**Hand-over note: visit to a contract turning shop**

They want a six-axis robot arm that stands on the floor and loads lathes and mills through the unmanned shift. One arm serves two machines and a pallet. With the integrators who asked for the same, we plan 300 a year.

- **Reach:** 1831 mm from the column's axis to the wrist centre, with at least 300 degrees of turn about the column.
- **Load:** 35 kg at the tool face, hand included. Full load at full stretch lasts only moments. The wrist is rated 110 N m in roll and bend, and 60 N m about the tool axis.
- **Joint speeds**, column outward: 180, 180, 200, 350, 350 and 400 degrees a second.
- **Hand:** we supply it, for round steel blanks 65 to 75 mm across, up to 100 mm long and 3.5 kg. One visit takes out the finished part and leaves a blank. The loaded hand must turn over in a 650 mm opening. It also pushes blanks home and slides the machine's door. It must not drop a part if air or power fails.
- **Accuracy:** the part returns to the same place within 0.2 mm.
- **Surroundings:** coolant mist and chips, IP54. Between elbow and wrist, lines to the hand stay within 80 mm of the forearm's centre line, or the door catches them.
- **Floor:** ordinary concrete, not level. Feet within a 550 mm square, total mass 350 kg at most.
- **Must fit:** four M16 on a 300 mm square under the arm; tool face ISO 9409-1-63-4-M6; the existing cabinet with 200 V servo amplifiers and 24 V; air at 6 bar.
- **Cost:** 20,000 euros to make, without the cabinet.

We have milling, turning, grinding, sheet metal, welding, painting and assembly in house. Nearby suppliers do iron, steel and aluminium castings, forgings, extrusions, plastic and rubber moulding, gear cutting, heat treatment and electronics.

The designer's answer:

**What 35 kg at full stretch asks**

The load weighs 343 N. I split the reach into an 840 mm lower arm and a forearm 890 mm long, set 215 mm above the elbow's axis. Reach is then 75 + 840 + √(890² + 215²) = 1831 mm. From shoulder to tool face the lever is 1.846 m, so the load alone takes 633 N m at J2 and 345 N m at J3. With the arm's own weight I estimate 1528 and 599 N m. Mass beyond the elbow is therefore dear, and those links are aluminium.



**Standing on a poor floor**

J2's 4000 N m peak lifts one corner with 4000 / 0.539 m = 7.4 kN, taking the feet's diagonal. A 30 mm steel plate carries the base on its M16 square. It stands on four M30 threaded levellers over 80 mm pads, each anchored by two M10 screws. The feet cover 446 x 476 mm.

**Sixteen leads through a turning column**

A motor on the J1 axis would put a 130 mm frame where the leads must rise. Led round the 146 mm radius deck instead, they would pay out and take back 0.87 m over 340 degrees. So the motor stands 135 mm off the axis and drives a hollow cycloidal reducer through 27 and 108 teeth, 147:1 in all. It gives 12 x 147 x 0.8 = 1411 N m against 980 rated.

The leads form one 30 mm bundle, clamped 490 mm apart: 170 / 0.49 = 347 degrees a metre, against the 360 that torsion-rated robot leads allow.

The gear pair is hobbed and flank-hardened, not ground, which suits the cost aim. Its 0.2 mm of backlash sits ahead of the reducer, so at full reach it is 0.2 / 108 / 36.75 x 1831 = 0.09 mm.

**Shoulder and elbow**

J2 and J3 have coaxial motors and cycloidal reducers of 156:1 and 141:1 with their own main bearings. They give 12 x 156 x 0.85 = 1591 N m and 5 x 141 x 0.85 = 599 N m.

The lower arm is a hollow sand casting with 7 mm walls. Milled from solid it would start as a 170 kg aluminium block, which the cost aim rules out. It carries cast stop lugs, and I estimate 200 MPa at the root of the J3 lug in an overrun. That is about where cast A356 yields, so this link is ductile iron. Soft aluminium buffers between the lugs upset and are renewed.

**A wrist with a hole through it**

Lines to the hand must run near the centre line, so nothing may sit on the roll or tool axis. The J5 and J6 motors lie side by side at the front of the forearm, with shafts along a beam on one side. The wrist housing hangs from that beam in a 100 x 140 x 16 crossed-roller bearing: 21 kN estimated at peak, 48.6 kN static rating.

With an ordinary 4:1 bevel pair after the spur gears, J5 would need 110 / (2.82 x 4 x 0.9) = 10.8 N m, nearly the shoulder's 13.5 kg motor. A hypoid pair of 2 and 71 teeth turns the corner and gives 35.5:1, so with J6 unloaded a 58 mm motor of 1.8 N m does it: 1.8 x 100.2 x 0.68 = 123 N m. The price is a third of the power lost as heat. J6's ring has 31 teeth. With 45, J5 moving against it at full speed would leave it 190 degrees a second of its 400; with 31, the motor's 6000 rpm leave (36000 / 43.8 - 350) / 1.125 = 420. J6 then gets 1.8 x 49.2 x 0.7 = 62 N m.

Seventeen M4 screws clamp the J5 joint with 102 kN. Friction holds 102 x 0.12 x 44 mm = 540 N m against a 300 N m peak, and the pin only clocks it. Eight M6 hold the tool: at 10 kN each, 302 N m against J6's peak of 150.

**One visit, two parts**

A single gripper would need a second visit or a place to put the part down. Two grippers stand back to back across the tool axis. With 100 mm blanks the hand sweeps 547 mm. A 64 mm piston at 6 bar pulls 1810 N on a wedge that shuts three jaws. I estimate 270 N at each finger, so friction holds 3 x 270 x 0.15 = 121 N against a blank's 34 N at rest. That leaves 25 m/s² for motion; the hand's highest acceleration has to be worked out against it. The fingers open from 60 to 80 mm. A tongue on the adapter, 143 mm from the axis, pushes blanks and door. A valve without current shuts its gripper, a check valve keeps the air in, and every motor has a spring-closed brake.

**Making 300 a year**

- Links are sand cast: iron for the base, ductile iron for turret and arm, A356 from the elbow on. They have mostly 2 degrees of draft and 3 mm of stock on machined faces.
- Motor covers are moulded in PC-ABS with 3 mm walls, drawn in one direction where possible.
- Brackets, the arm's lid and the valve box are laser cut, and bent where needed. Gear cases, gripper bodies and jaws are milled; the spindle, tool flange, recess ring and clamp rings are turned.
- Motors, reducers, hypoid and bevel sets, bearings, seals and valves are bought. For cost there are only three motor sizes, and one spur pair serves all three wrist axes.

**Lines beyond the column**

The harness crosses J2 and J3 in clamped free loops and lies still inside the arm. The J5 and J6 motors' leads twist 200 degrees over 563 mm at J4, or 355 degrees a metre. Valves sit in a box on the elbow, so only four air tubes and two sensor leads go on through the wrist to the hand. An outside conduit brings their air and signals from the turret to the elbow.

**Building and servicing**

Assembly runs from the floor up: plate and base, J1 reducer, turret, then the lower arm with both reducers already in it. The harness is threaded before the J1 clamps close. The beam with the J5 and J6 drives is built on the bench, where its shims are chosen by measure, and bolted to the forearm; wrist housing and tool flange follow. J1's bent stop finger comes off from the front.

**Check against the brief**

- Reach: met, 1831 mm. Turn: met, 340 degrees.
- 35 kg at full stretch: to be tested. J3 has no margin over its rated torque, so acceleration comes from peak torque. A load centred 65 mm ahead of the tool face would take it 22 N m over. Its mean torque over a work cycle has to be worked out; above the rating, J3 needs a larger motor and, as its reducer is rated 600 N m, a larger reducer too.
- Wrist ratings: J4 and J5 are met by calculation for one axis at a time, with 123 N m each. J6's 62 isn't shown, as it rests on an estimated efficiency of 0.7: if that measures under 0.68, its motor must grow. Missed when J5 and J6 are both fully loaded: J6's drive also twists about J5, with 60 / 1.125 = 53 N m, and at worst leaves J5 70 of its 110.
- Speeds: J1 to J5 are met within motor speed, at 4410, 4680 and 4700 of 5000 rpm and twice 5850 of 6000, but they cannot hold rated torque and top speed together for long. Lifting at full stretch asks J2 for 1528 x 3.14 / 0.85 = 5.6 kW from a 2.7 kW motor. J6 is met even when J5 moves against it at full speed, with 420 degrees a second, but then it can't hold rated torque for long either.
- Blanks and opening: met, 60 to 80 mm and 547 mm. Grip, holding when the air supply or power fails, and pushing blanks and door: to be tested. Holding when a tube to the hand is cut: missed.
- 0.2 mm: to be tested; J1's gears alone use about 0.1 at the part, and the other joints' play must still be added.
- IP54: to be tested. Gear rooms, motors and valve box are sealed; covers only shield.
- Lines within 80 mm: to be tested. They reach 38 mm with the wrist bent 37 degrees; the bow at 140 degrees is not known. The sleeve lies open to chips ahead of the forearm, and needs a guard there.
- Feet: met, 476 mm. Uneven floor: the levellers take up 15 mm; the anchors' hold in the concrete is to be tested. Holding in a full-speed overrun: missed, as the anchors are sized for 7.4 kN at a corner and it lifts with 51.6. Mass: met, 312 kg estimated.
- M16 square: met, 300 mm. Supplies: 200 V, 24 V and 6 bar are met; the brakes also need 90 V and the encoders 5 V from the cabinet, which is to be checked. So are its amplifiers' peaks: 35 A each for J1 and J2, 20 A for J3, 10 A for each wrist axis. Tool face: met. The 50 mm passage alone would lack the standard's inner recess, so a ring with a 40 mm H7 bore is pressed into it; the hand's six lines pass through.
- Cost: not costed; prices for motors, reducers and gear sets are needed first, to set against the 20,000 euros. Castings, hobbed gears and shared motors serve it.

The lead twists at J1 and J4 are close to their limit. The hand's own lines would twist 470 degrees over about 0.9 m, if J4 and J6 both stood at the same end of their travel; that is 520 degrees a metre, over the leads' 360, so the controller keeps the twist of both together within 0.9 x 360 = 324 degrees; whether the air tubes bear 360 is to be tested. After a full-speed overrun, the arm's J2 lug and the J1 stop block need inspection for local yielding.

To be done next; the model that follows has none of it yet. All three hold up its release:

1. Size the floor anchors and their pads, within the 550 mm square, for a full-speed overrun: J2's buffer yields at 65 kN and, I estimate, ends at 200 kN on a 139 mm lever, which lifts a corner with 200 x 139 / 539 = 51.6 kN.
2. Put a piloted check valve on each gripper's closing port, so that a cut tube can't drop the part. Its place and its pilot line from the opening port have to be worked out: with J6 at 90 degrees, the wrist beam passes about 12 mm from the fitting that is there now. That is too little for the bend of its tube, which rubs on the beam as drawn, so the tube needs another way too.
3. Give J5 a motor of 163 / (100.2 x 0.68) = 2.4 N m. Its room in the forearm and the way of its leads have to be worked out, and J3, which has no margin, must carry its extra weight.

design.py (build123d, millimetres) builds the pieces and their assembly, and ends with product, the parts list, where each made piece names the folder of its shop programs. Its other words: bodies: what moves as one, the first standing still; joins: how the copies of a body hold; joints: a tree, each at 0 in the pose drawn; stops: copies that meet at the end of a range; loops: pins that close a linkage; couples: gears, screws, belts and cables; cables: drawn only; order: each copy with the way it comes from, and how far; show: about six seconds of the product at work; stands: false if it is held, hung or bolted down; mounted: what a wall, door or bench holds; along: threaded on before the wire is fixed; yearly: how many are made in a year; spec: the ratings, loads, sizes and flows of such a product; drives: what moves each axis; tools: tool points with their payload. Part 1 of 6:

FILE: design.py
"""Six-axis machine tending robot: 35 kg payload, 1831 mm reach, hollow wrist, two three-jaw grippers.

Each link has a frame on its own axis, with x forward, y crosswise and z up when the lower arm
stands upright and the forearm is level. Castings and covers are built in their link's frame.
"""

from functools import cache
from math import acos, asin, atan2, cos, degrees, pi, radians, sin, sqrt, tan
from typing import NamedTuple

from build123d import *


# ---------------------------------------------------------------- axes
PAD_T, LEVEL_GAP, PLATE_T = 15, 2, 30
J2_X, J2_Z = 75, 425
ARM_LENGTH = 840
J4_Z = 215
FOREARM_LENGTH = 890
FLANGE_X = 90
GRIPPER_X, GRIPPER_Z = 155, 79

POSE = {"J1": 11, "J2": -21, "J3": 26, "J4": -84, "J5": -37, "J6": 80}
# J3 is counted against the lower arm; against the horizontal the controller allows it 458 degrees.
# The controller also keeps the grippers off the arm, J1 to J3 off their stops, and the twist of J4 and J6 together within 324 degrees.
TRAVEL = {"J1": (-170, 170), "J2": (-100, 160), "J3": (-220, 90), "J4": (-200, 200), "J5": (-140, 140), "J6": (-270, 270)}

BASE = Pos(0, 0, PAD_T + LEVEL_GAP + PLATE_T)
TURRET = BASE * Rot(Z=POSE["J1"])
ARM = TURRET * Pos(J2_X, 0, J2_Z) * Rot(Y=POSE["J2"])
ELBOW = ARM * Pos(0, 0, ARM_LENGTH) * Rot(Y=POSE["J3"])
FOREARM = ELBOW * Pos(0, 0, J4_Z) * Rot(X=POSE["J4"])
WRIST = FOREARM * Pos(FOREARM_LENGTH, 0, 0) * Rot(Y=POSE["J5"])
HAND = WRIST * Rot(X=POSE["J6"])

# ---------------------------------------------------------------- shop sizes
STOCK = 3  # on cast faces that are machined
DRAFT, MOULD_DRAFT = 2, 1
COVER_WALL, COVER_FILLET = 3, 1.5
SHUT_OFF = 4  # lean of the edges along which a mould's halves shut on each other
LEAD_IN, SEAL_LEAD = 0.5, 24  # chamfer of a fit; angle of the cone that leads a lip seal on (DIN 3760)
SLIP = 0.04  # comes off a pilot's diameter
CLOSE_SLIP = 0.02  # play of a pilot that centres a gear mesh
NIP = 0.04  # by which a ring or sleeve squeezes its bearing before its own joint shuts
CLAMP_GAP = 0.2  # under a ring that clamps a bearing, so that it bears on the bearing alone
SHIM = 0.5  # nominal; each shim is chosen by measure at assembly, in steps of 0.02
STOP_FLANK = tan(radians(12))  # the slope of a stop lug's flanks
PRESS, K5, PIN_FIT = 0.02, 0.01, 0.04  # interference of a press fit, of a ball bearing's seat, and of a grooved pin
CORD, CORD_GROOVE = 2, (1.6, 2.6)  # ISO 3601 O-rings; depth and width of their grooves
PITCH = {3: 0.5, 4: 0.7, 5: 0.8, 6: 1, 8: 1.25, 10: 1.5, 12: 1.75, 16: 2, 20: 1.5, 30: 1.5}  # fine from M20 on
TAP_DRILL = {3: 2.5, 4: 3.3, 5: 4.2, 6: 5, 8: 6.8, 10: 8.5, 12: 10.2, 16: 14, 20: 18.5, 30: 28.5}
CLEARANCE = {3: 3.4, 4: 4.5, 5: 5.5, 6: 6.6, 8: 9, 10: 11, 12: 13.5, 16: 18}  # ISO 273
COUNTERBORE = {3: 6.5, 4: 8, 5: 10, 6: 11, 8: 15, 10: 18, 12: 20, 16: 32}
CAP_HEAD = {3: (5.5, 2.5), 4: (7, 3), 5: (8.5, 4), 6: (10, 5), 8: (13, 6), 10: (16, 8), 12: (18, 10), 16: (24, 14)}  # ISO 4762: head, key
BUTTON_HEAD = {3: (5.7, 1.65, 2), 4: (7.6, 2.2, 2.5), 5: (9.5, 2.75, 3), 6: (10.5, 3.3, 4)}  # ISO 7380: head, height, key

X, Y, Z = Vector(1, 0, 0), Vector(0, 1, 0), Vector(0, 0, 1)
STANDING = (Align.CENTER, Align.CENTER, Align.MIN)
HANGING = (Align.CENTER, Align.CENTER, Align.MAX)


# ---------------------------------------------------------------- sketching
def facing(way, at=(0, 0, 0)):
    """The plane through a point that looks along way. Its x stays as near to the piece's x as it can."""
    along = Y if abs(way.X) > 0.99 else X - way * way.X
    return Plane(at, x_dir=along, z_dir=way)


def stand(way, at):
    """Places a piece with its origin at a point and its z along way."""
    return Location(facing(way, at))


def polar(radius, angle):
    return radius * cos(radians(angle)), radius * sin(radians(angle))


def spaced(count, first=0):
    return [first + 360 * k / count for k in range(count)]


def circle_of(axis, centre, diameter, angles):
    """Points on a pitch circle about the x, y or z direction."""
    plane = Plane.YZ if axis == X else Plane.XZ if axis == Y else Plane.XY
    return [Vector(centre) + plane.from_local_coords(polar(diameter / 2, a)) for a in angles]


def moved(points, by):
    """Points shifted by a vector, or carried along by a location."""
    return [(by * Pos(p)).position if isinstance(by, Location) else Vector(p) + by for p in points]


def outline(corners, plane=Plane.XY):
    """A polygon; a corner (u, v, r) is rounded."""
    with BuildSketch(plane) as sketch:
        Polygon(*[c[:2] for c in corners], align=None)
        for u, v, *radius in corners:
            if any(radius):
                fillet(sketch.vertices().sort_by_distance((u, v))[0], radius[0])
    return sketch.sketch


def panel(u0, u1, v0, v1, radius, plane=Plane.XY):
    """A rectangle with round corners."""
    with BuildSketch(plane) as sketch:
        with Locations(((u0 + u1) / 2, (v0 + v1) / 2)):
            RectangleRounded(abs(u1 - u0), abs(v1 - v0), radius)
    return sketch.sketch


def disc(diameter, plane=Plane.XY):
    with BuildSketch(plane) as sketch:
        Circle(diameter / 2)
    return sketch.sketch


def oval(length, width, plane=Plane.XY, angle=0):
    with BuildSketch(plane) as sketch:
        SlotOverall(length, width, rotation=angle)
    return sketch.sketch


def hexagon(across_flats, plane=Plane.XY):
    with BuildSketch(plane) as sketch:
        RegularPolygon(across_flats / 2, 6, major_radius=False)
    return sketch.sketch


def mirrored(half):
    """Closes the corners of half an outline about its v axis."""
    return [*half, *[(-u, *rest) for u, *rest in reversed(half) if u]]


def drafted(sketch, above, below=0, draft=DRAFT, edge=0):
    """A cast block that tapers both ways from its sketch, with its far edges rounded."""
    plane = Plane(sketch.faces()[0])
    with BuildPart() as block:
        for height in filter(None, (above, -below)):
            half = Solid.extrude(sketch.faces()[0], plane.z_dir * height)
            half = half.draft([f for f in half.faces() if abs(f.normal_at().dot(plane.z_dir)) < 0.5], plane, draft if height > 0 else -draft)
            add(half.fillet(edge, half.faces().sort_by(Axis(plane.origin, plane.z_dir * height))[-1].edges()) if edge else half)
    return block.part


def blend(builder, radius):
    """Fillets the seam between the last feature and the rest of a casting or moulding."""
    fillet(builder.edges(Select.NEW), radius)


def round_ended(sections, ends):
    """A loft whose ends (half a section, an axis) are swung round by half a turn."""
    body = Solid.make_loft([s.wire() for s in sections])
    caps = [Solid.revolve(half.face(), 180, axis) for half, axis in ends]
    seams = [Plane(half.face()) for half, _ in ends]
    hidden = lambda f: f.geom_type == GeomType.PLANE and any(abs(p.to_local_coords(f.center()).Z) < 0.01 for p in seams)
    return Solid(Shell([f for solid in (body, *caps) for f in solid.faces() if not hidden(f)]))


class Turned(NamedTuple):
    """A piece of revolution about z. Outside and inside are steps (diameter, up to z), from z = start."""

    start: float
    outside: list
    inside: list = ()
    edge: float = LEAD_IN
    cones: tuple = ()  # z and depth of each lead-in for a lip seal
    bells: tuple = ()  # z and radius of each rounded mouth of the bore

    def side(self, steps, outward):
        """The (radius, z) line of one side, with a chamfer on each corner that stands out."""
        line, z0 = [], self.start
        for k, (d, z1) in enumerate(steps):
            rises = [outward * (d - steps[n][0]) / 2 if 0 <= n < len(steps) else d for n in (k - 1, k + 1)]
            cones, bells = (dict(self.cones), {}) if outward > 0 else ({}, dict(self.bells))
            c0, c1 = [min(self.edge, rise / 2) if rise > 0 and d and z not in bells else 0 for rise, z in zip(rises, (z0, z1))]
            (c0, l0), (c1, l1) = [(cones[z], cones[z] / tan(radians(SEAL_LEAD))) if c and z in cones else (c, c) for c, z in ((c0, z0), (c1, z1))]
            line += [(d / 2 - outward * c0, z0)] * bool(c0) + [(d / 2, z0 + l0), (d / 2, z1 - l1)] + [(d / 2 - outward * c1, z1)] * bool(c1)
            z0 = z1
        return line

    def section(self):
        inside, bells = self.inside or [(0, self.outside[-1][1])], dict(self.bells)
        bore = [(r, z, bells[z]) if z in bells else (r, z) for r, z in self.side(inside, -1)]
        return outline(self.side(self.outside, 1) + bore[::-1], Plane.XZ)


# ---------------------------------------------------------------- machined features
class Holes(NamedTuple):
    """Like holes. Way points out of the metal; the points are their mouths, where a screw's head bears."""

    way: Vector
    points: list
    d: float
    depth: float
    kind: str = "drill"  # drill, flat, ream, tap, or screw: the clearance hole for that thread
    through: bool = True
    sunk: float = 0  # height of the counterbore over the mouth
    sunk_d: float = 0  # its diameter, where the usual one has no room

    def seats(self, lift=0):
        return [stand(self.way, Vector(p) + self.way * lift) for p in self.points]

    def room(self):
        steps = [(CLEARANCE[self.d] if self.kind == "screw" else self.d, 0)]
        bottom = -self.depth
        if self.kind == "tap" and not self.through:
            steps.insert(0, (TAP_DRILL[self.d], bottom))
            bottom -= 2 * PITCH[self.d]
        if self.sunk:
            steps.append((self.sunk_d or COUNTERBORE[self.d], self.sunk))
        with BuildPart() as room:
            revolve(Turned(bottom, steps, edge=0).section(), Axis.Z)
        return room.part


def tapped(way, points, d, depth, through=False, sunk=0):
    return Holes(way, points, d, depth, "tap", through, sunk)


def bolted(way, points, d, grip, sunk=0):
    return Holes(way, points, d, grip, "screw", True, sunk)


def reamed(way, points, d, depth, through=False):
    return Holes(way, points, d, depth, "ream", through)


def under(holes, depth, gap=0, through=False):
    """The tapped holes that take the screws of a set of clearance holes."""
    return tapped(holes.way, moved(holes.points, holes.way * -(holes.depth + gap)), holes.d, depth, through)


def carried(holes, place):
    """The same holes, seen from the frame in which their piece has this place."""
    return holes._replace(way=moved([holes.way], place)[0] - place.position, points=moved(holes.points, place))


class Dowels(NamedTuple):
    """Pins across a joint. The points lie in the joint; way points out of the piece that the pins are pressed into.
    A pilot on the z axis, or the first pin, centres each joint. The last pin only clocks it: it has a diamond head or enters a slot,
    so that their distance needs no close tolerance."""

    way: Vector
    points: list
    d: float
    length: float
    seated: float
    diamond: bool = False
    end_room: float = 1  # in a blind hole

    def seats(self):
        """Each pin's x points away from the z axis."""
        return [Location(Plane(at, (at.X, at.Y, 0), self.way)) for at in moved(self.points, self.way * -self.seated)]

    def tight(self, through=0):
        return reamed(self.way, self.points, self.d, through or self.seated + self.end_room, bool(through))

    def loose(self, through=0):
        return reamed(-self.way, self.points, self.d, through or self.length - self.seated + self.end_room, bool(through))

    def slotted(self, place=Location()):
        """The mating piece's cuts: a slot for the last pin, which points at the joint's centre, and a hole for a pin before it."""
        holes, width = carried(self.loose(), place), self.d + CLOSE_SLIP
        *first, last = holes.points
        centre = facing(holes.way, last).to_local_coords(first[0] if first else place.position)
        slot = Pocket(holes.way, last - holes.way * holes.depth, self.d + 2, width, holes.depth, width / 2, degrees(atan2(centre.Y, centre.X)))
        return [holes._replace(points=first), slot] if first else [slot]


class Bore(NamedTuple):
    """A round seat or facing, from the middle of its floor up along way."""

    way: Vector
    at: tuple
    d: float
    height: float
    open_d: float = 0  # the hole that is there before it is cut
    fit: bool = False  # a fit has a lead-in
    spigot: float = 0  # the diameter that is left standing

    def seats(self):
        return [stand(self.way, self.at)]

    def room(self):
        r0, r1, h = self.spigot / 2, self.d / 2, self.height
        inner = [(r0 - LEAD_IN, h), (r0, h - LEAD_IN)] if self.fit and r0 else [(r0, h)]
        outer = [(r1, h - LEAD_IN), (r1 + LEAD_IN, h)] if self.fit and not r0 else [(r1, h)]
        with BuildPart() as room:
            revolve(outline([(r0, 0), (r1, 0), *outer, *inner], Plane.XZ), Axis.Z)
        return room.part


class Pocket(NamedTuple):
    """A milled flat or pocket with round corners, from the middle of its floor up along way."""

    way: Vector
    at: tuple
    length: float
    width: float
    height: float
    radius: float = 11
    angle: float = 0

    def seats(self):
        return [stand(self.way, self.at) * Rot(Z=self.angle)]

    def room(self):
        with BuildPart() as room:
            with BuildSketch():
                if 2 * self.radius < min(self.length, self.width):
                    RectangleRounded(self.length, self.width, self.radius)
                else:
                    SlotOverall(max(self.length, self.width), 2 * self.radius, rotation=90 * (self.width > self.length))
            extrude(amount=self.height)
        return room.part


class Lug(NamedTuple):
    """A cast stop lug beside a joint that turns about y. Like a dog tooth, it thickens toward its root."""

    way: Vector  # in which it stands out of its casting
    centre: Vector  # on the joint's axis, level with the root
    radius: float  # at which a buffer meets it
    rise: float  # from the root to the middle of that buffer
    height: float
    sides: tuple  # of each flank: the angle of the radius that it follows, and how far it is set back from that

    def side(self, n):
        """The upright plane through the middle of a flank, with x away from the joint."""
        angle, setback = self.sides[n]
        out = Plane.XZ.from_local_coords(polar(1, angle))
        ahead = out.cross(Y) if n else Y.cross(out)
        return Plane(self.centre + self.way * self.rise + out * self.radius - ahead * setback, out, ahead)

    def top(self):
        return (self.side(0).origin + self.side(1).origin) / 2 + self.way * (self.height - self.rise)

    def tooth(self, block):
        """What is left of a cast block between the two flanks."""
        with BuildPart() as tooth:
            add(block)
            for side in (self.side(0), self.side(1)):
                flank = [(self.rise * STOP_FLANK, -self.rise, self.rise / 5), (120, -self.rise), (120, 30), (-30 * STOP_FLANK, 30)]
                extrude(outline(flank, Plane(side.origin, side.z_dir, side.z_dir.cross(self.way))), 80, both=True, mode=Mode.SUBTRACT)
        return tooth.part

    def seat(self, n):
        """The thread for a buffer's stud."""
        return tapped((self.side(n).z_dir + self.way * STOP_FLANK).normalized(), [self.side(n).origin], BUFFER_THREAD[0], 12)


def zero_notch(way, mouth, angle=0, depth=3):
    """One of two notches that take a 4 gauge key across a joint when its axis stands at zero"""
    return Pocket(way, Vector(mouth) - way * depth, 10, 4, depth, 2, angle)


def wells(holes, wall=0):
    """The tapered wells over a moulding's screws or, with a wall, the bosses round them."""
    r, foot = COUNTERBORE[holes.d] / 2 + wall, holes.depth * bool(wall)
    height = foot + holes.sunk
    return [seat * Solid.make_cone(r, r + height * tan(radians(MOULD_DRAFT)), height) for seat in holes.seats(-foot)]


def groove(d, z0, z1):
    """Cuts a groove down to a diameter into the piece that is being built."""
    revolve(Turned(z0, [(d + 20, z1)], [(d, z1)], 0).section(), Axis.Z, mode=Mode.SUBTRACT)


def ring_groove(seat, z):
    """The sizes of the groove for an O-ring that seals in a seat of this diameter."""
    return seat - 2 * CORD_GROOVE[0], z - CORD_GROOVE[1] / 2, z + CORD_GROOVE[1] / 2


def face_groove(bore, plane=Plane.XY):
    """Cuts the groove for an O-ring of this bore into a flat face of the piece that is being built."""
    depth, width = CORD_GROOVE
    extrude(disc(bore + CORD + width, plane) - disc(bore + CORD - width, plane), depth, mode=Mode.SUBTRACT)


def sealed_seat(way, mouth, pilot, depth, open_d=0):
    """A pilot's bore. The O-ring round the pilot drops freely into a recess at its mouth, where the flange squeezes it flat."""
    recess, width = CORD_GROOVE
    return [Bore(way, mouth - way * recess, pilot + 2 * width, recess, open_d),
            Bore(way, mouth - way * depth, pilot, depth - recess, open_d, fit=True)]


def machine(*features):
    """Cuts holes, bores and pockets into the part that is being built."""
    rooms = [(feature.room(), feature.seats()) for feature in features]
    if rooms:
        add([seat * room for room, seats in rooms for seat in seats], mode=Mode.SUBTRACT)


# ================================================================ outer forms of the links
# ---------------------------------------------------------------- base
FOOTPRINT, FOOT, FOOT_T = 343, 68, 25
BASE_SILL, BASE_SHOULDER, BASE_TOP = 18, 146, 158
BASE_BACK, BASE_FRONT = -175, 173
STOP_LUG_X, STOP_LUG = 143, (-64, 64, 98, 149.5)  # the seat of J1's stop plate
RATING_PADS = [(-98, -37, 55), (-34, 29, 68)]  # from x, to x, top; they run down to the sill for the draw
BASE_WALL, BASE_CEILING, BASE_THROAT = 11, 128, 108
BASE_WINDOW = (-106, 106, 38, 124)
CORNERS = [(-1, -1), (1, -1), (1, 1), (-1, 1)]


def base_skirt(wall, z0, z1):
    """Square at the feet and nearly round under the reducer."""
    with BuildPart() as skirt:
        loft([panel(-148 + wall, 152 - wall, -140 + wall, 140 - wall, 84 - wall, Plane.XY.offset(z0)),
              panel(-133 + wall, 133 - wall, -133 + wall, 133 - wall, 122 - wall, Plane.XY.offset(z1))], ruled=True)
    return skirt.part


def base_porch(wall, back, z0, z1):
    """The box at the rear that carries the connector plate."""
    with BuildPart() as porch:
        extrude(outline(mirrored([(131 - wall, z0), (126 - wall, z1, 40 - 2 * wall)]), Plane.YZ.offset(back)), -back - 30)
    return porch.part


@cache
def base_form():
    sill, half = Plane.XY.offset(BASE_SILL), FOOTPRINT / 2
    with BuildPart() as form:
        add(base_skirt(0, BASE_SILL, BASE_SHOULDER))
        add(drafted(panel(-158, 160, -148, 148, 44, sill), 14, edge=3))
        blend(form, 8)
        for sx, sy in CORNERS:  # legs
            loft([disc(80, facing(Z, (sx * 114, sy * 104, BASE_SILL + 2))), disc(72, facing(Z, (sx * 76, sy * 78, BASE_SHOULDER - 14))),
                  disc(44, facing(Z, (sx * 72, sy * 74, BASE_SHOULDER - 2)))], ruled=True)
            blend(form, 10)
        add(base_porch(0, BASE_BACK - STOCK, BASE_SILL, BASE_TOP - 6))
        blend(form, 5)
        add(drafted(disc(260, Plane.XY.offset(BASE_SHOULDER - 1)), BASE_TOP + STOCK - BASE_SHOULDER + 1))
        blend(form, 3)
        add(drafted(panel(90, STOP_LUG_X + STOCK, *STOP_LUG[:2], 5, Plane.XY.offset(STOP_LUG[2])), STOP_LUG[3] - STOP_LUG[2], draft=1.2))
        add([drafted(panel(x0, x1, -141.5, -125, 2, sill.offset(13)), top - BASE_SILL - 13, draft=3) for x0, x1, top in RATING_PADS])
        for sx, sy in CORNERS:
            add(drafted(panel(sx * (half - FOOT), sx * half, sy * (half - FOOT), sy * half, 14, sill), FOOT_T + 2 - BASE_SILL, BASE_SILL + STOCK))
    return form.part


@cache
def base_room():
    with BuildPart() as room:
        add(base_skirt(BASE_WALL, BASE_SILL - 1, BASE_CEILING))
        add(base_porch(BASE_WALL, BASE_BACK + 14, BASE_SILL - 1, BASE_CEILING))
        extrude(panel(*STOP_LUG, 8, Plane.YZ.offset(STOP_LUG_X)), -36, mode=Mode.SUBTRACT)  # metal for the stop plate's screws
        extrude(panel(*BASE_WINDOW, 8, Plane.YZ.offset(BASE_BACK - 2 * STOCK)), 60)
        extrude(disc(BASE_THROAT, Plane.XY.offset(BASE_CEILING - 1)), BASE_TOP + 2 * STOCK - BASE_CEILING)
    return room.part


# ---------------------------------------------------------------- turret
DECK_R, DECK_UNDER, DECK_PARTING, DECK_TOP = 146, 225, 270, 292
TAIL_X = -205
J1_CENTRES, J1_MOTOR_ANGLE, J1_MOTOR_Z = 135, 129, 295
J1_MOTOR_XY = polar(J1_CENTRES, J1_MOTOR_ANGLE)
J1_SEAT_D, J1_CEILING = 226, 269
SHOULDER_R = 120
J2_MOTOR_Y, J2_CARRIER_Y = -35, -62
TURRET_RIBS = [(164, 60, 470), (J2_X, 62, 345)]  # x, reach in y, top
EYE_BOSS = (135, -49, 528)
# The two lugs that stop J2: the outline at the wall, and by how much it sinks toward the arm, which slopes the rear lug's flank.
TURRET_STOPS = [([(-96, 288), (30, 288), (-24, 361.5, 5), (-72, 333.5, 5)], STOP_FLANK / cos(radians(30))),
                ([(52, 280), (104, 280), (98, 303), (62, 302, 5)], 0)]
STOP_SCOOP = [(93.5, 311), (102.5, 271.5, 1.5), (146, 271.5, 40), (232, 311)]  # the way of the arm's lug to the front stop
STOP_PAD = (-29, -109.5, 321)  # raised on the rear stop's side


@cache
def turret_form():
    parting, rise = Plane.XY.offset(DECK_PARTING), DECK_TOP - DECK_PARTING
    drop, front = DECK_PARTING - DECK_UNDER + STOCK, J2_X + SHOULDER_R
    motor = facing(Z, (*J1_MOTOR_XY, DECK_PARTING))
    nose = [(70, -112), (164, -112, 16), (front + 8, -70, 16), (front + 8, 14, 30), (168, 76, 30), (70, 100)]
    chin = [(70, -92), (112, -82, 16), (136, -52, 16), (150, 0, 30), (132, 52, 30), (70, 84)]
    with BuildPart() as wall:
        with BuildSketch(Plane.XZ):
            with BuildLine():
                crown = CenterArc((J2_X, J2_Z), SHOULDER_R, DRAFT, 165)
                Polyline(crown @ 1, (-56, 386), (-80, 358), (-92, 280), (front + 5, 280), crown @ 0)
            make_face()
        extrude(amount=80)
        extrude(outline([(-72, 279), (-24, 279), (-31, 550), (-66, 550)], Plane.YZ), 220, both=True, mode=Mode.INTERSECT)
        fillet([e for f in wall.faces().sort_by(SortBy.AREA)[-2:] for e in f.edges() if e.center().Z > 290], 7)
    with BuildPart() as form:
        revolve(outline([(0, DECK_UNDER - STOCK), (DECK_R - 2, DECK_UNDER - STOCK), (DECK_R, DECK_PARTING), (DECK_R - 1, DECK_TOP, 8),
                         (0, DECK_TOP)], Plane.XZ), Axis.Z)
        add(drafted(outline(nose, parting), rise - 2, edge=4))
        blend(form, 12)
        loft([outline(nose, parting), outline(chin, Plane.XY.offset(DECK_UNDER + 6))], ruled=True)
        add(drafted(outline([(TAIL_X, -55, 10), (-120, -55), (-120, 90), (-178, 90, 14), (TAIL_X, 55, 14)], parting), rise + 4, 14, edge=3))
        add(drafted(panel(TAIL_X + 7, -115, -30, 66, 10, parting), 0, drop))  # carries the stop block
        blend(form, 6)
        add(drafted(panel(-68, 68, -68, 68, 12, motor.rotated((0, 0, J1_MOTOR_ANGLE))), J1_MOTOR_Z + STOCK - DECK_PARTING))
        add(drafted(disc(90, motor), 0, drop))
        blend(form, 8)
        add(drafted(panel(6, 78, -151, -110, 6, parting), STOCK, drop))  # carries the conduit's hanger
        blend(form, 3)
        add(wall.part)
        blend(form, 8)
        add(drafted(disc(30, facing(Z, EYE_BOSS).offset(-20)), 30 + STOCK))
        blend(form, 3)
        for x, reach, top in TURRET_RIBS:
            loft([panel(x - 13, x + 13, -50, reach, 8, Plane.XY.offset(280)), panel(x - 8, x + 8, -50, -24, 6, Plane.XY.offset(top))], ruled=True)
        for corners, sink in TURRET_STOPS:
            with BuildPart():
                extrude(outline(corners, Plane.XZ.offset(60)), 52, dir=-Y - Z * sink)
                extrude(outline([(-50, 275), (-109, 275), (-106, 360), (-50, 360)], Plane.YZ), 220, both=True, mode=Mode.INTERSECT)
        with BuildPart(mode=Mode.SUBTRACT):
            extrude(outline(STOP_SCOOP, Plane.XZ.offset(70)), 60, dir=-Y - X * STOP_FLANK)
            extrude(outline([(-75, 265), (-130, 265), (-130, 315), (-73, 315)], Plane.YZ), 240, mode=Mode.INTERSECT)
        add(drafted(panel(-19, 19, -14, 14, 7, facing(-Y, STOP_PAD).offset(-8).rotated((0, 54, 0))), 8, draft=10, edge=1.5))
    return form.part


@cache
def turret_room():
    with BuildPart() as room:
        revolve(Turned(DECK_UNDER - 2 * STOCK, [(J1_SEAT_D - 2 * STOCK, J1_CEILING - STOCK), (66, DECK_TOP - 2), (76, 350)], edge=3).section(),
                Axis.Z)
        extrude(disc(104, facing(Y, (J2_X, -76, J2_Z))), 56)
    return room.part


# ---------------------------------------------------------------- lower arm
ARM_BOW, ARM_PARTING = 95, -160
ARM_WALL = 7
ARM_RADIUS = ((ARM_LENGTH / 2) ** 2 + ARM_BOW**2) / (2 * ARM_BOW)
# Share of the length, half width, then y of the inner face, the eaves and the ridge, and the ridge's half width.
ARM_ROWS = [
    (0, SHOULDER_R, -149, -204, -258, 46),
    (0.125, 112, -149, -211, -266, 38),
    (0.25, 103, -149, -217, -270, 33),
    (0.375, 97, -148, -220, -270, 31),
    (0.5, 92, -144, -217, -265, 30),
    (0.625, 89, -138, -208, -254, 30),
    (0.75, 87, -131, -196, -239, 32),
    (0.875, 85, -124, -183, -222, 38),
    (1, 85, -118, -170, -203, 50),
]
J2_HUB_Y, J3_HUB_Y = -110, -112
J2_SEAT_D, J2_SEAT_DEPTH, J3_SEAT_D, J3_SEAT_DEPTH = 192, 38, 134, 20
ARM_BOSSES = [(-104, -266, 66), (-104, -240, 712)]  # the middle of each pair
CLAMP_PITCH = 64
ARM_LIDS = [Vector(-87, -144, 299), Vector(-81, -124, 652)]
WINDOW = (64, 110)
ARM_EARTH = tapped(Y, [(-76, ARM_LIDS[0].Y, 206)], 6, 12, through=True)
ARM_PLUG, ARM_PLUG_D = (0, -201, ARM_LENGTH + 18), 48
# The hard stops of J2 and J3 stand a degree beyond the travel. A buffer of soft aluminium lies end on between two cast lugs, so its stud
# carries nothing. It bears the peak torque; an overrun at full speed upsets it to half its length, and it is then renewed.
#        peak torque   buffer yields at   overrun   force at the end   bending in the lug's root
#   J2   29 kN         65 kN              1.3 kJ    200 kN             150 MPa
#   J3   15 kN         33 kN              0.4 kJ     85 kN             200 MPa in the arm's ductile iron, 105 in the elbow
J2_BUFFER, J3_BUFFER = (28, 20), (20, 14)  # diameter, length
LUG_FOOT = 40  # from the arm's wall up to a lug's root
J2_LUG = Lug(Y, Vector(0, -111.5, 0), 139, 17, 33, ((84, 9), (109, 8)))
J2_BUTTRESS = [(112, 52), (125, 80), (156, 85), (171, 110), (114, 152)]  # radius and angle of its corners
J3_TOOTH = (99, 12.5, 23)  # radius, rise and height of both of J3's lugs
J3_LUG = Lug(Y, Vector(0, -94, ARM_LENGTH), *J3_TOOTH, ((243, J3_BUFFER[1]), (267, 0)))
J3_PLINTH, J3_PLINTH_PLANE = (85, 111, -32, 32, 8), facing(Y, J3_LUG.centre).offset(-LUG_FOOT).rotated((0, 101, 0))
J3_NIPPLE = Vector(-96.5, -130, ARM_LENGTH)


def arm_plane(share):
    """The plane across the arm's bowed spine."""
    angle = asin(ARM_LENGTH / 2 / ARM_RADIUS) * (2 * share - 1)
    at = (ARM_RADIUS * (1 - cos(angle)) - ARM_BOW, 0, ARM_LENGTH / 2 + ARM_RADIUS * sin(angle))
    return Plane(at, x_dir=(cos(angle), 0, -sin(angle)), z_dir=(sin(angle), 0, cos(angle)))


def arm_beam(wall):
    """A roof-shaped section along the spine, swung round at both ends."""
    halves = [[(0, inner - wall), (half - wall - 0.03 * (inner - ARM_PARTING), inner - wall, 7 - wall / 2), *[(half, ARM_PARTING)] * (not wall),
               (half - wall - 0.03 * (ARM_PARTING - eaves), eaves + 0.6 * wall, 15 - wall),
               (flat - 0.3 * wall, ridge + wall, 20 - wall), (0, ridge + wall)]
              for _, half, inner, eaves, ridge, flat in ARM_ROWS]
    sections = [outline(mirrored(half[1:-1]), arm_plane(row[0])) for half, row in zip(halves, ARM_ROWS)]
    return round_ended(sections, [(outline(halves[0], arm_plane(0)), Axis.Y), (outline(halves[-1], arm_plane(1)), Axis((0, 0, ARM_LENGTH), -Y))])


def j2_buttress():
    """Ties the J2 lug into the hub."""
    return outline([(*polar(*corner), 3) for corner in J2_BUTTRESS], Plane.XZ.offset(LUG_FOOT - J2_LUG.centre.Y))


@cache
def arm_form():
    with BuildPart() as form:
        add(arm_beam(0))
        add([drafted(disc(d, facing(Y, (0, ARM_PARTING, z))), face + STOCK - ARM_PARTING, draft=1.2)
             for z, d, face in ((0, 238, J2_HUB_Y), (ARM_LENGTH, 168, J3_HUB_Y))])
        blend(form, 5)
        add([drafted(oval(56, 32, facing(-Y, (x, ARM_PARTING, z + side * CLAMP_PITCH / 2))), ARM_PARTING - y, 2)
             for x, y, z in ARM_BOSSES for side in (-1, 1)])
        blend(form, 3)
        with BuildPart():  # the heel under the shoulder
            add(drafted(outline(mirrored([(24, -40, 6), (48, -106, 8)]), Plane.XZ.offset(200)), 56, draft=4))
            split(bisect_by=facing(Vector(0, -cos(radians(18)), -sin(radians(18))), (0, -255, -44)), keep=Keep.BOTTOM)
        for at in ARM_LIDS:
            add(drafted(panel(-50, 50, -73, 73, 20, facing(Y, at).offset(-12)), 12 + STOCK))
        add(drafted(disc(22, facing(Y, ARM_EARTH.points[0]).offset(-10)), 10 + STOCK))
        with BuildPart():
            add(J2_LUG.tooth(drafted(j2_buttress(), 0, LUG_FOOT + J2_LUG.height, draft=1.2)))
            add(drafted(disc(2 * SHOULDER_R, facing(Y, Y * (J2_HUB_Y + STOCK))), J2_LUG.height, draft=-DRAFT), mode=Mode.SUBTRACT)
        add([J3_LUG.tooth(drafted(panel(*J3_PLINTH, J3_PLINTH_PLANE), LUG_FOOT + J3_LUG.height + STOCK, draft=1.2)),
             drafted(panel(60, 108, -44, 44, 12, J3_PLINTH_PLANE), 20)])
        add(drafted(disc(ARM_PLUG_D, facing(-Y, ARM_PLUG)), 8, draft=-60), mode=Mode.SUBTRACT)  # the dish round the plug
        loft([panel(reach, -60, -half, half, 8, facing(Y, (0, y, J3_NIPPLE.Z)))
              for y, reach, half in ((-174, -78, 11), (ARM_PARTING, -100, 16), (-116, -94, 11))], ruled=True)
    return form.part


@cache
def arm_room():
    hubs = ((0, 246, J2_HUB_Y, J2_SEAT_D, J2_SEAT_DEPTH), (ARM_LENGTH, 176, J3_HUB_Y, J3_SEAT_D, J3_SEAT_DEPTH + 2))
    with BuildPart() as room:
        add(arm_beam(ARM_WALL))
        for z, d, face, seat, depth in hubs:  # a floor shuts each reducer's grease in
            extrude(disc(d, facing(-Y, (0, face, z))), depth + 9, mode=Mode.SUBTRACT)
        extrude(j2_buttress(), 12, mode=Mode.SUBTRACT)  # the wall is thick under both lugs
        extrude(panel(60, 120, -52, 52, 12, J3_PLINTH_PLANE), 9, both=True, mode=Mode.SUBTRACT)
        for x, y, z in ARM_BOSSES:
            for step in (-CLAMP_PITCH / 2, CLAMP_PITCH / 2):
                extrude(oval(48, 20, facing(Y, (x, y, z + step))), 22, mode=Mode.SUBTRACT)
        for at in ARM_LIDS:
            extrude(panel(-WINDOW[0] / 2, WINDOW[0] / 2, -WINDOW[1] / 2, WINDOW[1] / 2, 20, facing(Y, at).offset(2 * STOCK)), -40)
        extrude(disc(ARM_PLUG_D, facing(Y, ARM_PLUG).offset(-2 * STOCK)), 30)
        for z, d, face, seat, depth in hubs:
            add(drafted(disc(seat - 2 * STOCK, facing(-Y, (0, face + 2 * STOCK, z))), depth + 2 * STOCK, edge=3))
    return room.part


# ---------------------------------------------------------------- elbow housing
ELBOW_NEAR, ELBOW_FAR, NECK_FAR = -62, 35, 52
ELBOW_BACK, ELBOW_TOP, ELBOW_PAD_Z, ELBOW_PADS = -98, 83, 95, (-13, 77)
DRUM_R, DRUM_TOP, DRUM_BACK, DRUM_KNEE, DRUM_FRONT = 112, 118.5, 126, 197, 282
J3_MOTOR_Y, J3_CARRIER_Y, J3_WELL_D = -26, -58, 144
SIDE_THREADS = [(162, -65, 38), (179.7, -65, 55.7)]
ELBOW_LUG = Lug(-Y, Vector(0, ELBOW_NEAR - 4, 0), *J3_TOOTH, ((-2, J3_BUFFER[1]), (22, 0)))
ELBOW_LUG_PAD, ELBOW_LUG_PLAN = (72, 130, -20, 54, 8), [(86, 0, 2), (127, 0, 2), (125, 28, 60), (118, 53, 2), (74, 53, 2), (83, 22, 60)]
J4_SLANT, J4_PINION_X, J4_OFFSET, J4_FACE = 48, 185, 35, 114
J4_WAY = Vector(0, *polar(1, -J4_SLANT))
CARTRIDGE = stand(J4_WAY, Vector(J4_PINION_X, 0, J4_Z) + J4_WAY * J4_FACE + Vector(0, *polar(J4_OFFSET, 90 - J4_SLANT)))
J4_AXIS = Axis((0, 0, J4_Z), X)
CHIN_WAY = Vector(cos(radians(33)), 0, -sin(radians(33)))
CHIN = Vector(254, 0, 82)  # the conduit's flat under the drum
THROAT_WAY = Vector(cos(radians(45)), 0, -sin(radians(45)))
THROAT = Vector(186, 0, -14)  # the tool connector's flat


@cache
def elbow_form():
    back, front = DRUM_BACK - STOCK, DRUM_FRONT + STOCK
    neck = outline([(ELBOW_BACK, ELBOW_TOP, 34), (ELBOW_BACK, -92, 76), (40, -92, 150), (150, -54, 150), (232, 40, 200), (270, 140), (270, 170),
                    (back + 2, 170), (back + 2, 104, 12), (102, ELBOW_TOP, 12)], Plane.XZ)
    with BuildPart() as form:
        add(drafted(neck, -ELBOW_NEAR, edge=9))
        add(drafted(neck, 0, NECK_FAR, edge=9))
        extrude(outline([(-100, ELBOW_FAR + STOCK), (104, ELBOW_FAR + STOCK), (122, 60), (-100, 60)]), 110, both=True, mode=Mode.SUBTRACT)
        revolve(outline([(back, 0), (back, DRUM_R), (DRUM_KNEE, DRUM_R, 20), (272, 80, 10), (front, 79), (front, 0)], Plane.XY.offset(J4_Z)), J4_AXIS)
        extrude(outline([(262, 90), (272, 69), (front, 69), (front, 90)]), 400, mode=Mode.SUBTRACT)  # a flat for the vise
        loft([outline(mirrored([(half + 14, top - 24), (half, top - 1.5, 6), (0, top)]), facing(X, (x, 0, J4_Z)))
              for x, half, top in ((back, 30, DRUM_TOP), (DRUM_KNEE, 30, DRUM_TOP), (268, 14, 83))], ruled=True)  # crest
        loft([outline([(back + 1, 0), (back + 1, -side + 9, 6), (back + 14, -side, 20), (DRUM_KNEE - 2, -side, 40), (nose, -tip, 12), (nose + 2, 0)],
                      Plane.XY.offset(z))
              for z, side, nose, tip in ((56, 58, 230, 50), (126, 84, 260, 54),
                                         (196, 106, 264, 72))])  # the cheek that runs from the drum down to the neck
        for x in ELBOW_PADS:
            add(drafted(panel(x - 14, x + 14, 60, ELBOW_PAD_Z + STOCK + 1, 4, Plane.XZ), 50, 26))
            blend(form, 3)
        add(drafted(oval(54, 28, facing(-Y, (Vector(SIDE_THREADS[0]) + SIDE_THREADS[1]) / 2).offset(-6), 45), 6, draft=15))
        add(drafted(panel(ELBOW_BACK + 3, -60, 34, 46, 4, Plane.XZ.offset(-ELBOW_NEAR - 9)), 13, draft=6, edge=1.5))  # rib behind the hub
        foot = Plane.XZ.offset(-ELBOW_LUG.centre.Y - 5)
        add([drafted(panel(*ELBOW_LUG_PAD, foot), 5, draft=10), ELBOW_LUG.tooth(drafted(outline(ELBOW_LUG_PLAN, foot), 5 + ELBOW_LUG.height))])
        add(drafted(panel(240, 271, J4_Z - 7, J4_Z + 7, 3, Plane.XZ.offset(72)), 14, draft=6, edge=1))  # nose rib, short of the vise
        add(drafted(panel(-16, 16, -44, 44, 6, facing(CHIN_WAY, CHIN).offset(-14)), 14))
        add(drafted(disc(40, facing(THROAT_WAY, THROAT).offset(-12)), 12))
        add(drafted(panel(-50, 37, -32, 55, 12, Plane(CARTRIDGE).offset(STOCK)), 0, 56, draft=-4))
    return form.part


@cache
def elbow_room():
    back, front = DRUM_BACK - 2 * STOCK, DRUM_FRONT + 2 * STOCK
    with BuildPart() as room:
        revolve(outline([(back, 0), (back, 87), (142, 87), (148, 103, 3), (186, 103, 8), (208, 79), (233, 79), (233, 57), (front, 57), (front, 0)],
                        Plane.XY.offset(J4_Z)), J4_AXIS)
        extrude(panel(-46, 34, -30, 51, 12, Plane(CARTRIDGE)), -22, mode=Mode.SUBTRACT)
        add(drafted(disc(J3_WELL_D + 4, facing(-Y, (0, ELBOW_FAR + 2 * STOCK, 0))), ELBOW_FAR + STOCK - J3_MOTOR_Y, draft=1))
        add(drafted(outline([(40, -44, 10), (128, -44, 30), (208, 40, 30), (236, 100, 10), (146, 92, 10), (112, 60, 20), (40, 44, 10)], Plane.XZ),
                    18, 24, edge=5))
        add(drafted(outline([(122, -42, 14), (204, 38, 30), (232, 96, 10), (150, 88, 10), (122, 60, 14)], Plane.XZ), 47, 42, edge=5))
    return room.part


# ---------------------------------------------------------------- forearm and its cover
FOREARM_BACK, FRAME_X, FOREARM_FRONT, BEAM_BACK = 300, 626, 642, 666
FOREARM_HALF, FOREARM_RIDGE, FOREARM_EAVES, FOREARM_FLOOR = 70, 127, 110, 28
FOREARM_WALL, BAY_HALF, BAY_FLOOR, FRAME_WINDOW = 6, 61, 41, 107
SEAM_ANGLE = 8.5
SEAM_WAY = Vector(-sin(radians(SEAM_ANGLE)), -cos(radians(SEAM_ANGLE)), 0)
SEAM = facing(SEAM_WAY, (FOREARM_BACK, -56, 0))
FOREARM_PADS = [[(312, 9), (350, 9), (346, -48), (314, -48)], [(480, 5), (541, 1), (533, -82), (482, -74)]]
PAD_Z, COVER_CREST = 74, 20
MOUTH = [(580, 70), (614, -FOREARM_FLOOR, 14), (660, -FOREARM_FLOOR), (660, 70)]


def across(x):
    """The plane across the forearm: u along z, v toward the beam's side."""
    return Plane((x, 0, 0), x_dir=Z, z_dir=X)


def beam_section(x, floor=FOREARM_FLOOR):
    """The section that cover, forearm frame, gear case and beam share where they meet."""
    return outline(mirrored([(FOREARM_HALF, floor, 10), (FOREARM_HALF, FOREARM_EAVES, 14), (42, FOREARM_RIDGE, 30)]), across(x))


def belly_section(x, half, belly, top):
    with BuildSketch(across(x)) as sketch:
        with BuildLine():
            Polyline((half, 2), (half, top), (-half, top), (-half, 2))
            ThreePointArc((-half, 2), (0, -belly), (half, 2))
        make_face()
    return sketch.sketch


@cache
def forearm_form():
    back, front = FOREARM_BACK - STOCK, FOREARM_FRONT + STOCK
    with BuildPart() as form:
        loft([belly_section(back, FOREARM_HALF, 64, 108), belly_section(front - 10, FOREARM_HALF, 54, 108)], ruled=True)
        extrude(disc(2 * FOREARM_HALF - 1, across(back)), 46)
        blend(form, 5)
        split(bisect_by=SEAM.offset(STOCK), keep=Keep.BOTTOM)
        extrude(outline(MOUTH), 90, both=True, mode=Mode.SUBTRACT)
        for side in (-1, 1):  # the bevel beside the mouth
            loft([outline([(570, 0), (608, -60), (620, 24)], Plane.XY.offset(side * (FOREARM_HALF + 0.5))),
                  outline([(594, -4), (606, -32), (616, 12)], Plane.XY.offset(side * (FOREARM_HALF - 3.5)))], ruled=True, mode=Mode.SUBTRACT)
        extrude(beam_section(FRAME_X - 2 * STOCK), front - FRAME_X + 2 * STOCK)
        for corners in FOREARM_PADS:
            add(drafted(outline([(*c, 8) for c in corners], Plane.XY.offset(PAD_Z - 10)), 10, draft=8, edge=2))
            add(drafted(outline([(*c, 8) for c in corners], Plane.XY.offset(10 - PAD_Z)), 0, 10, draft=8, edge=2))
        add(drafted(panel(612, front, -98, -50, 6, Plane.XY.offset(PAD_Z - 6)), 6, draft=8, edge=2))
        add(drafted(panel(612, front, -98, -50, 6, Plane.XY.offset(6 - PAD_Z)), 0, 6, draft=8, edge=2))
    return form.part


@cache
def forearm_room():
    inside, half = FOREARM_BACK + 18, FOREARM_HALF - FOREARM_WALL - 2
    with BuildPart() as room:
        loft([belly_section(inside, half, 63 - FOREARM_WALL, BAY_FLOOR - FOREARM_WALL),
              belly_section(622, half, 54 - FOREARM_WALL, FOREARM_FLOOR + 3)], ruled=True)  # sleeve's passage
        extrude(disc(68, across(FOREARM_BACK - 2 * STOCK)), 30)
        extrude(panel(inside + 38, inside + 128, -20, 20, 14, Plane.XZ.offset(FOREARM_FLOOR)), 20)  # way for the motor cables
        extrude(panel(inside, FRAME_X - 4, -BAY_HALF, BAY_HALF, 8, Plane.XZ.offset(BAY_FLOOR)), 67)  # motor bay
        extrude(panel(-BAY_HALF, BAY_HALF, 44, FRAME_WINDOW - 2, 8, across(FRAME_X - 20)), FOREARM_FRONT + 2 * STOCK - FRAME_X + 20)
    return room.part


def cover_hump(wall):
    """The forearm cover's outside, or the room under it."""
    back, top = FOREARM_BACK + 2 + wall, -FOREARM_RIDGE - 1 + wall
    nose = [(back, -30), (back, -66 + wall, wall), (324 + 0.7 * wall, -80 + 0.7 * wall, 30 + wall),
            (344 + 0.6 * wall, top, 24 - wall), (700, top), (700, -30)]
    with BuildPart() as hump:
        loft([outline(mirrored([(FOREARM_HALF + 0.8 - wall, 40), (FOREARM_HALF - 0.2 - wall, eaves - 0.5 * wall, 14 - wall),
                                (42 - 0.3 * wall, ridge - fall - wall, 30 - wall), (COVER_CREST, ridge - wall)]), across(x))
              for x, eaves, fall, ridge in ((FOREARM_BACK, 76, 5, 124), (FRAME_X + 4, FOREARM_EAVES, 0.5, FOREARM_RIDGE))], ruled=True)
        extrude(outline(nose), 90, both=True, mode=Mode.INTERSECT)
        if wall:
            blend(hump, COVER_FILLET)
    return hump.part


# ---------------------------------------------------------------- wrist beam and wrist housing
BEAM_FLANGE, BEAM_PARTING, BEAM_FACE, WRIST_DISC_R = 17, 85, 62.5, 82

# x, then across the beam: its inner face, half width, eaves and the ridge's half width.
BEAM_ROWS = [(BEAM_BACK + 14, 48, 69, 109, 41), (700, 60, 67, 108, 38), (722, 68, 65, 108, 36), (765, 69, 62, 108, 36), (800, 66, 64, 108, 36),
             (830, 61, 71, 109, 38), (860, 60, 79, 112, 44), (FOREARM_LENGTH, 60, WRIST_DISC_R, 114, 50)]
WRIST_SEAM_ANGLE = 11.5
WRIST_SEAM_WAY = Vector(sin(radians(WRIST_SEAM_ANGLE)), -cos(radians(WRIST_SEAM_ANGLE)), 0)
WRIST_SEAM = facing(WRIST_SEAM_WAY, (FOREARM_LENGTH, -109, 0))
WRIST_COVER_SCREWS = bolted(Z, circle_of(Z, (0, 0, 2), 153, (-130, -78, -26, 26, 78, 130)), 3, 2, sunk=6)
# The beam's roof falls away under the cover's two rear screws, so a boss brings it up to the seam
BEAM_BOSSES = [WRIST_SEAM.from_local_coords((p.X, p.Y)) for p in WRIST_COVER_SCREWS.points if p.X < 0]
BEAM_RIB = (BEAM_BACK + 4, 790, -12, 12, 4)
J5_SHAFT_Y, J6_SHAFT_Y, J5_OFFSET, J6_OFFSET, GEAR_WELL_D = -101, -102, 27, -22, 129
J5_BEARING, J5_BEARING_Z = (100, 140, 16), 70
BARREL_D, BARREL_BACK, BARREL_FRONT = 122, 23, 69
WRIST_PLATE_D, WRIST_PLATE_Y = 134, -28


@cache
def beam_form():
    halves = [[(0, inner), (half - 2, inner, 8), (half, BEAM_PARTING), (half - 1, eaves, 14), (flat, FOREARM_RIDGE - 0.5, 40),
               (0, FOREARM_RIDGE - 0.5)]
              for _, inner, half, eaves, flat in BEAM_ROWS]
    sections = [outline(mirrored(half[1:-1]), across(row[0])) for half, row in zip(halves, BEAM_ROWS)]
    with BuildPart() as form:
        add(round_ended(sections, [(outline(halves[-1], across(FOREARM_LENGTH)), Axis((FOREARM_LENGTH, 0, 0), Y))]))
        extrude(beam_section(BEAM_BACK - STOCK), BEAM_FLANGE + STOCK)
        add(drafted(panel(*BEAM_RIB, Plane.XZ.offset(FOREARM_RIDGE - 2)), 3, draft=30))
        add([drafted(disc(9, facing(-Y, at).offset(-12)), 12 + 2 * STOCK) for at in BEAM_BOSSES])
        split(bisect_by=WRIST_SEAM.offset(STOCK), keep=Keep.BOTTOM)
    return form.part


@cache
def beam_room():
    with BuildPart() as well:
        revolve(Turned(BEAM_FACE - 2 * STOCK, [(J5_BEARING[1] - 2 * STOCK, J5_BEARING_Z + J5_BEARING[2] - STOCK),
                                               (GEAR_WELL_D - 2 * STOCK, 130)], edge=2).section(), Axis.Z)
    with BuildPart() as room:
        with Locations(stand(-Y, (FOREARM_LENGTH, 0, 0))):
            add(well.part)
        extrude(outline(mirrored([(56, 75, 8), (56, 103, 8), (32, 119, 20)]), across(BEAM_BACK + 22)), 54)
        for y, z in ((J5_SHAFT_Y, J5_OFFSET), (J6_SHAFT_Y, J6_OFFSET)):
            extrude(disc(35, facing(X, (BEAM_BACK - 2 * STOCK, y, z))), 150)
            extrude(disc(18, facing(X, (BEAM_BACK, y, z))), 184)
    return room.part


@cache
def wrist_form():
    r = WRIST_PLATE_D / 2
    with BuildPart() as form:
        revolve(outline([(0, WRIST_PLATE_Y), (r - 8, WRIST_PLATE_Y - 2, 8), (r, -48, 8), (r, -65), (56, -66), (55, -80), (0, -82)]), Axis.Y)
        revolve(outline([(BARREL_BACK - STOCK, 0), (BARREL_BACK - STOCK, BARREL_D / 2, 6), (BARREL_FRONT + STOCK, BARREL_D / 2),
                         (BARREL_FRONT + STOCK, 0)]), Axis.X)
        blend(form, 5)
    return form.part


@cache
def wrist_room():
    with BuildPart() as room:
        extrude(disc(73, Plane.XZ.offset(37)), 50)
        extrude(disc(84, Plane.YZ.offset(34)), BARREL_FRONT + 2 * STOCK - 34)
    return room.part


# ================================================================ standard parts and bought units
@cache
def make_screw(standard, d, length):
    """ISO 4762 cap screw, ISO 7380 button head screw or ISO 4026 set screw."""
    tip = [(0, -length), (0.4 * d, -length), (d / 2, 0.1 * d - length), (d / 2, 0)]
    if standard == "ISO4762":
        (head, key), top = CAP_HEAD[d], d
        corners = [*tip, (head / 2, 0), (head / 2, 0.9 * d), (head / 2 - 0.1 * d, top)]
    elif standard == "ISO7380":
        head, top, key = BUTTON_HEAD[d]
        corners = [*tip, (head / 2, 0), (head / 2, 0.15 * top), (0.45 * head, 0.4 * top), (0.65 * key, top)]
    else:
        corners, top, key = tip, 0, d / 2
    with BuildPart() as screw:
        revolve(outline([*corners, (0, top)], Plane.XZ), Axis.Z)
        extrude(hexagon(key, Plane.XY.offset(top)), -0.55 * (top or 0.7 * d), mode=Mode.SUBTRACT)
    return screw.part


@cache
def make_ring(bore, outside, width, edge=0):
    """A washer or, without a bore, a dowel."""
    with BuildPart() as ring:
        revolve(Turned(0, [(outside, width)], [(bore, width)], edge).section(), Axis.Z)
    return ring.part


@cache
def make_ball_race(size, outer):
    """One ring of a ball bearing (bore, outside, width); the balls count with the outer one."""
    bore, outside, width = size
    parting, ball = bore / 2 + 0.2 * (outside - bore) + 0.15 * outer, 0.1 * (outside - bore)
    seat, lead = (outside / 2, -0.3) if outer else (bore / 2, 0.3)
    with BuildPart() as race:
        revolve(outline([(seat + lead, 0), (seat, 0.3), (seat, width - 0.3), (seat + lead, width), (parting, width),
                         (parting, width / 2 + ball), (parting - 0.7 * ball, width / 2), (parting, width / 2 - ball), (parting, 0)], Plane.XZ),
                Axis.Z)
    return race.part


@cache
def make_taper_race(size, outer):
    """Cup or cone of a tapered roller bearing, with the cone's back on z = 0; the rollers count with the cone."""
    r0, r1, width = size[0] / 2, size[1] / 2, size[2]
    cup = [(r1 - 1.8, CUP_SETBACK), (r1, CUP_SETBACK), (r1, width - LEAD_IN), (r1 - LEAD_IN, width), (r1 - 4.8, width)]
    cone = [(r0 + 0.6, 0), (r1 - 5.5, 0), (r1 - 2.5, CUP_SETBACK + 2), (r1 - 4.5, width - 2), (r0 + 3.5, width), (r0, width), (r0, 0.6)]
    with BuildPart() as race:
        revolve(outline(cup if outer else cone, Plane.XZ), Axis.Z)
    return race.part


def make_roller_race(size, outer, *holes):
    """One ring of a crossed-roller bearing; the rollers count with the outer one."""
    bore, outside, width = size
    track = (bore + outside) / 4 + (0.2 if outer else -0.2)
    seat, lead = (outside / 2, -LEAD_IN) if outer else (bore / 2, LEAD_IN)
    with BuildPart() as race:
        revolve(outline([(seat + lead, 0), (seat, LEAD_IN), (seat, width - LEAD_IN), (seat + lead, width), (track, width),
                         (track, 0.75 * width), (track - width / 4, width / 2), (track, width / 4), (track, 0)], Plane.XZ), Axis.Z)
        machine(*holes)
    return race.part


@cache
def make_grooved_pin(d, length):
    """Its three ridges are drawn as an oversize all round"""
    return make_ring(0, d + PIN_FIT, length, 0.3)


@cache
def make_diamond_pin(d, length, seated):
    """A locating pin whose round shank is ground to p6, for a press fit in an H7 hole. Its head is relieved along x, and bears on two lands."""
    head, land, waist = d - CLOSE_SLIP, d / 6, 0.38 * d
    rhombus = outline(mirrored([(land, -d), (land, -0.45 * d), (waist, 0), (land, 0.45 * d), (land, d)]), Plane.XY.offset(seated))
    with BuildPart() as pin:
        revolve(Turned(0, [(d + PRESS, seated), (head, length)], edge=d / 10).section(), Axis.Z)
        extrude(disc(2 * d, Plane.XY.offset(seated)) - rhombus, length - seated, Z, mode=Mode.SUBTRACT)
    return pin.part


def make_seal(size, bite=0.1):
    """A DIN 3760 lip seal (shaft, seat, width). Its lip is drawn a little into the shaft."""
    r0, r1, width = size[0] / 2, size[1] / 2, size[2]
    leg = (r1 - r0) / 4
    with BuildPart() as seal:
        revolve(outline([(r0 + leg, 0), (r1, 0), (r1, width), (r1 - leg, width), (r1 - leg, width / 3), (r0 + 2 * leg, width / 3),
                         (r0 + leg, 0.9 * width), (r0 - bite, 0.8 * width), (r0 - bite, 0.6 * width)], Plane.XZ), Axis.Z)
    return seal.part


# Bores as sold
O_RINGS = {"J1 case": 222, "J2 case": 188, "J2 face": 115, "J3 case": 130, "J3 face": 90, "Tube": 68, "Large motor": 110, "J3 motor": 95, "Drum": 176,
           "Cartridge": 52, "Lid": 64, "Piston": 60, "J1 port": 8}


@cache
def make_o_ring(name, seat=0):
    """An O-ring as sold or, with a seat, as it lies in the middle of its room in that bore."""
    with BuildPart() as ring:
        Torus((seat - CORD_GROOVE[0] if seat else O_RINGS[name] + CORD) / 2, CORD / 2)
    return ring.part


@cache
def make_key(size):
    """DIN 6885 A parallel key (width, length, seat depth), lying along x on z = 0."""
    with BuildPart() as key:
        extrude(oval(size[1], size[0]), size[0])
    return key.part


@cache
def make_locknut(d, outside, width):
    """A slotted shaft nut."""
    with BuildPart() as nut:
        revolve(Turned(0, [(outside, width)], [(d, width)]).section(), Axis.Z)
        with PolarLocations(outside / 2, 4):
            Box(4, 4, width, align=STANDING, mode=Mode.SUBTRACT)
    return nut.part


@cache
def make_thin_nut():
    """DIN 439 M30 x 1.5."""
    with BuildPart() as nut:
        extrude(hexagon(46), 15)
        revolve(outline([(15, 0), (23, 0), (27, 2), (27, 13), (23, 15), (15, 15)], Plane.XZ), Axis.Z, mode=Mode.INTERSECT)
    return nut.part


def make_grease_nipple():
    """DIN 71412 A M6."""
    with BuildPart() as nipple:
        revolve(Turned(-5.5, [(6, 3), (4.5, 5.5), (6.5, 9.5)], edge=1).section(), Axis.Z)
        extrude(hexagon(7), 3)
    return nipple.part


@cache
def make_eyebolt():
    """DIN 580 M10: 230 kg along its axis, 170 kg on a sling at 45 degrees."""
    with BuildPart() as eyebolt:
        revolve(Turned(-17, [(10, 0), (25, 8)]).section(), Axis.Z)
        with Locations(Pos(0, 0, 23) * Rot(X=90)):
            Torus(17.5, 5)
    return eyebolt.part


@cache
def make_grommet(hole, bore, sheet):
    """A split rubber grommet with a lip on each side of the sheet."""
    with BuildPart() as grommet:
        revolve(Turned(-sheet - 2, [(hole + 2, -sheet), (hole, 0), (hole + 6, 3)], [(bore, 3)], 0).section(), Axis.Z)
        fillet([edge for end in (0, -1) for edge in grommet.faces().sort_by(Axis.Z)[end].inner_wires()[0].edges()], 1.5)
    return grommet.part


HARNESS_D, WRIST_LEADS_D = 24, 15
HARNESS_CLIP, LEAD_CLIP = (HARNESS_D, 31, 18, 22), (WRIST_LEADS_D, 20, 12, 16)  # bore, outside, width, height of the eye
# A split gland M32 x 1.5 (EN 60423), which closes round the finished harness
GLAND_THREAD, GLAND_NUT, GLAND_HEIGHT = (32, 1.5, -9, 0), (36, 5), 22


def make_harness_gland():
    d, _, end, _ = GLAND_THREAD
    with BuildPart() as gland:
        revolve(Turned(end, [(d, 0), (d + 2, GLAND_HEIGHT)], [(HARNESS_D, GLAND_HEIGHT)], 1).section(), Axis.Z)
        extrude(hexagon(GLAND_NUT[0]) - disc(d), GLAND_NUT[1])
    return gland.part
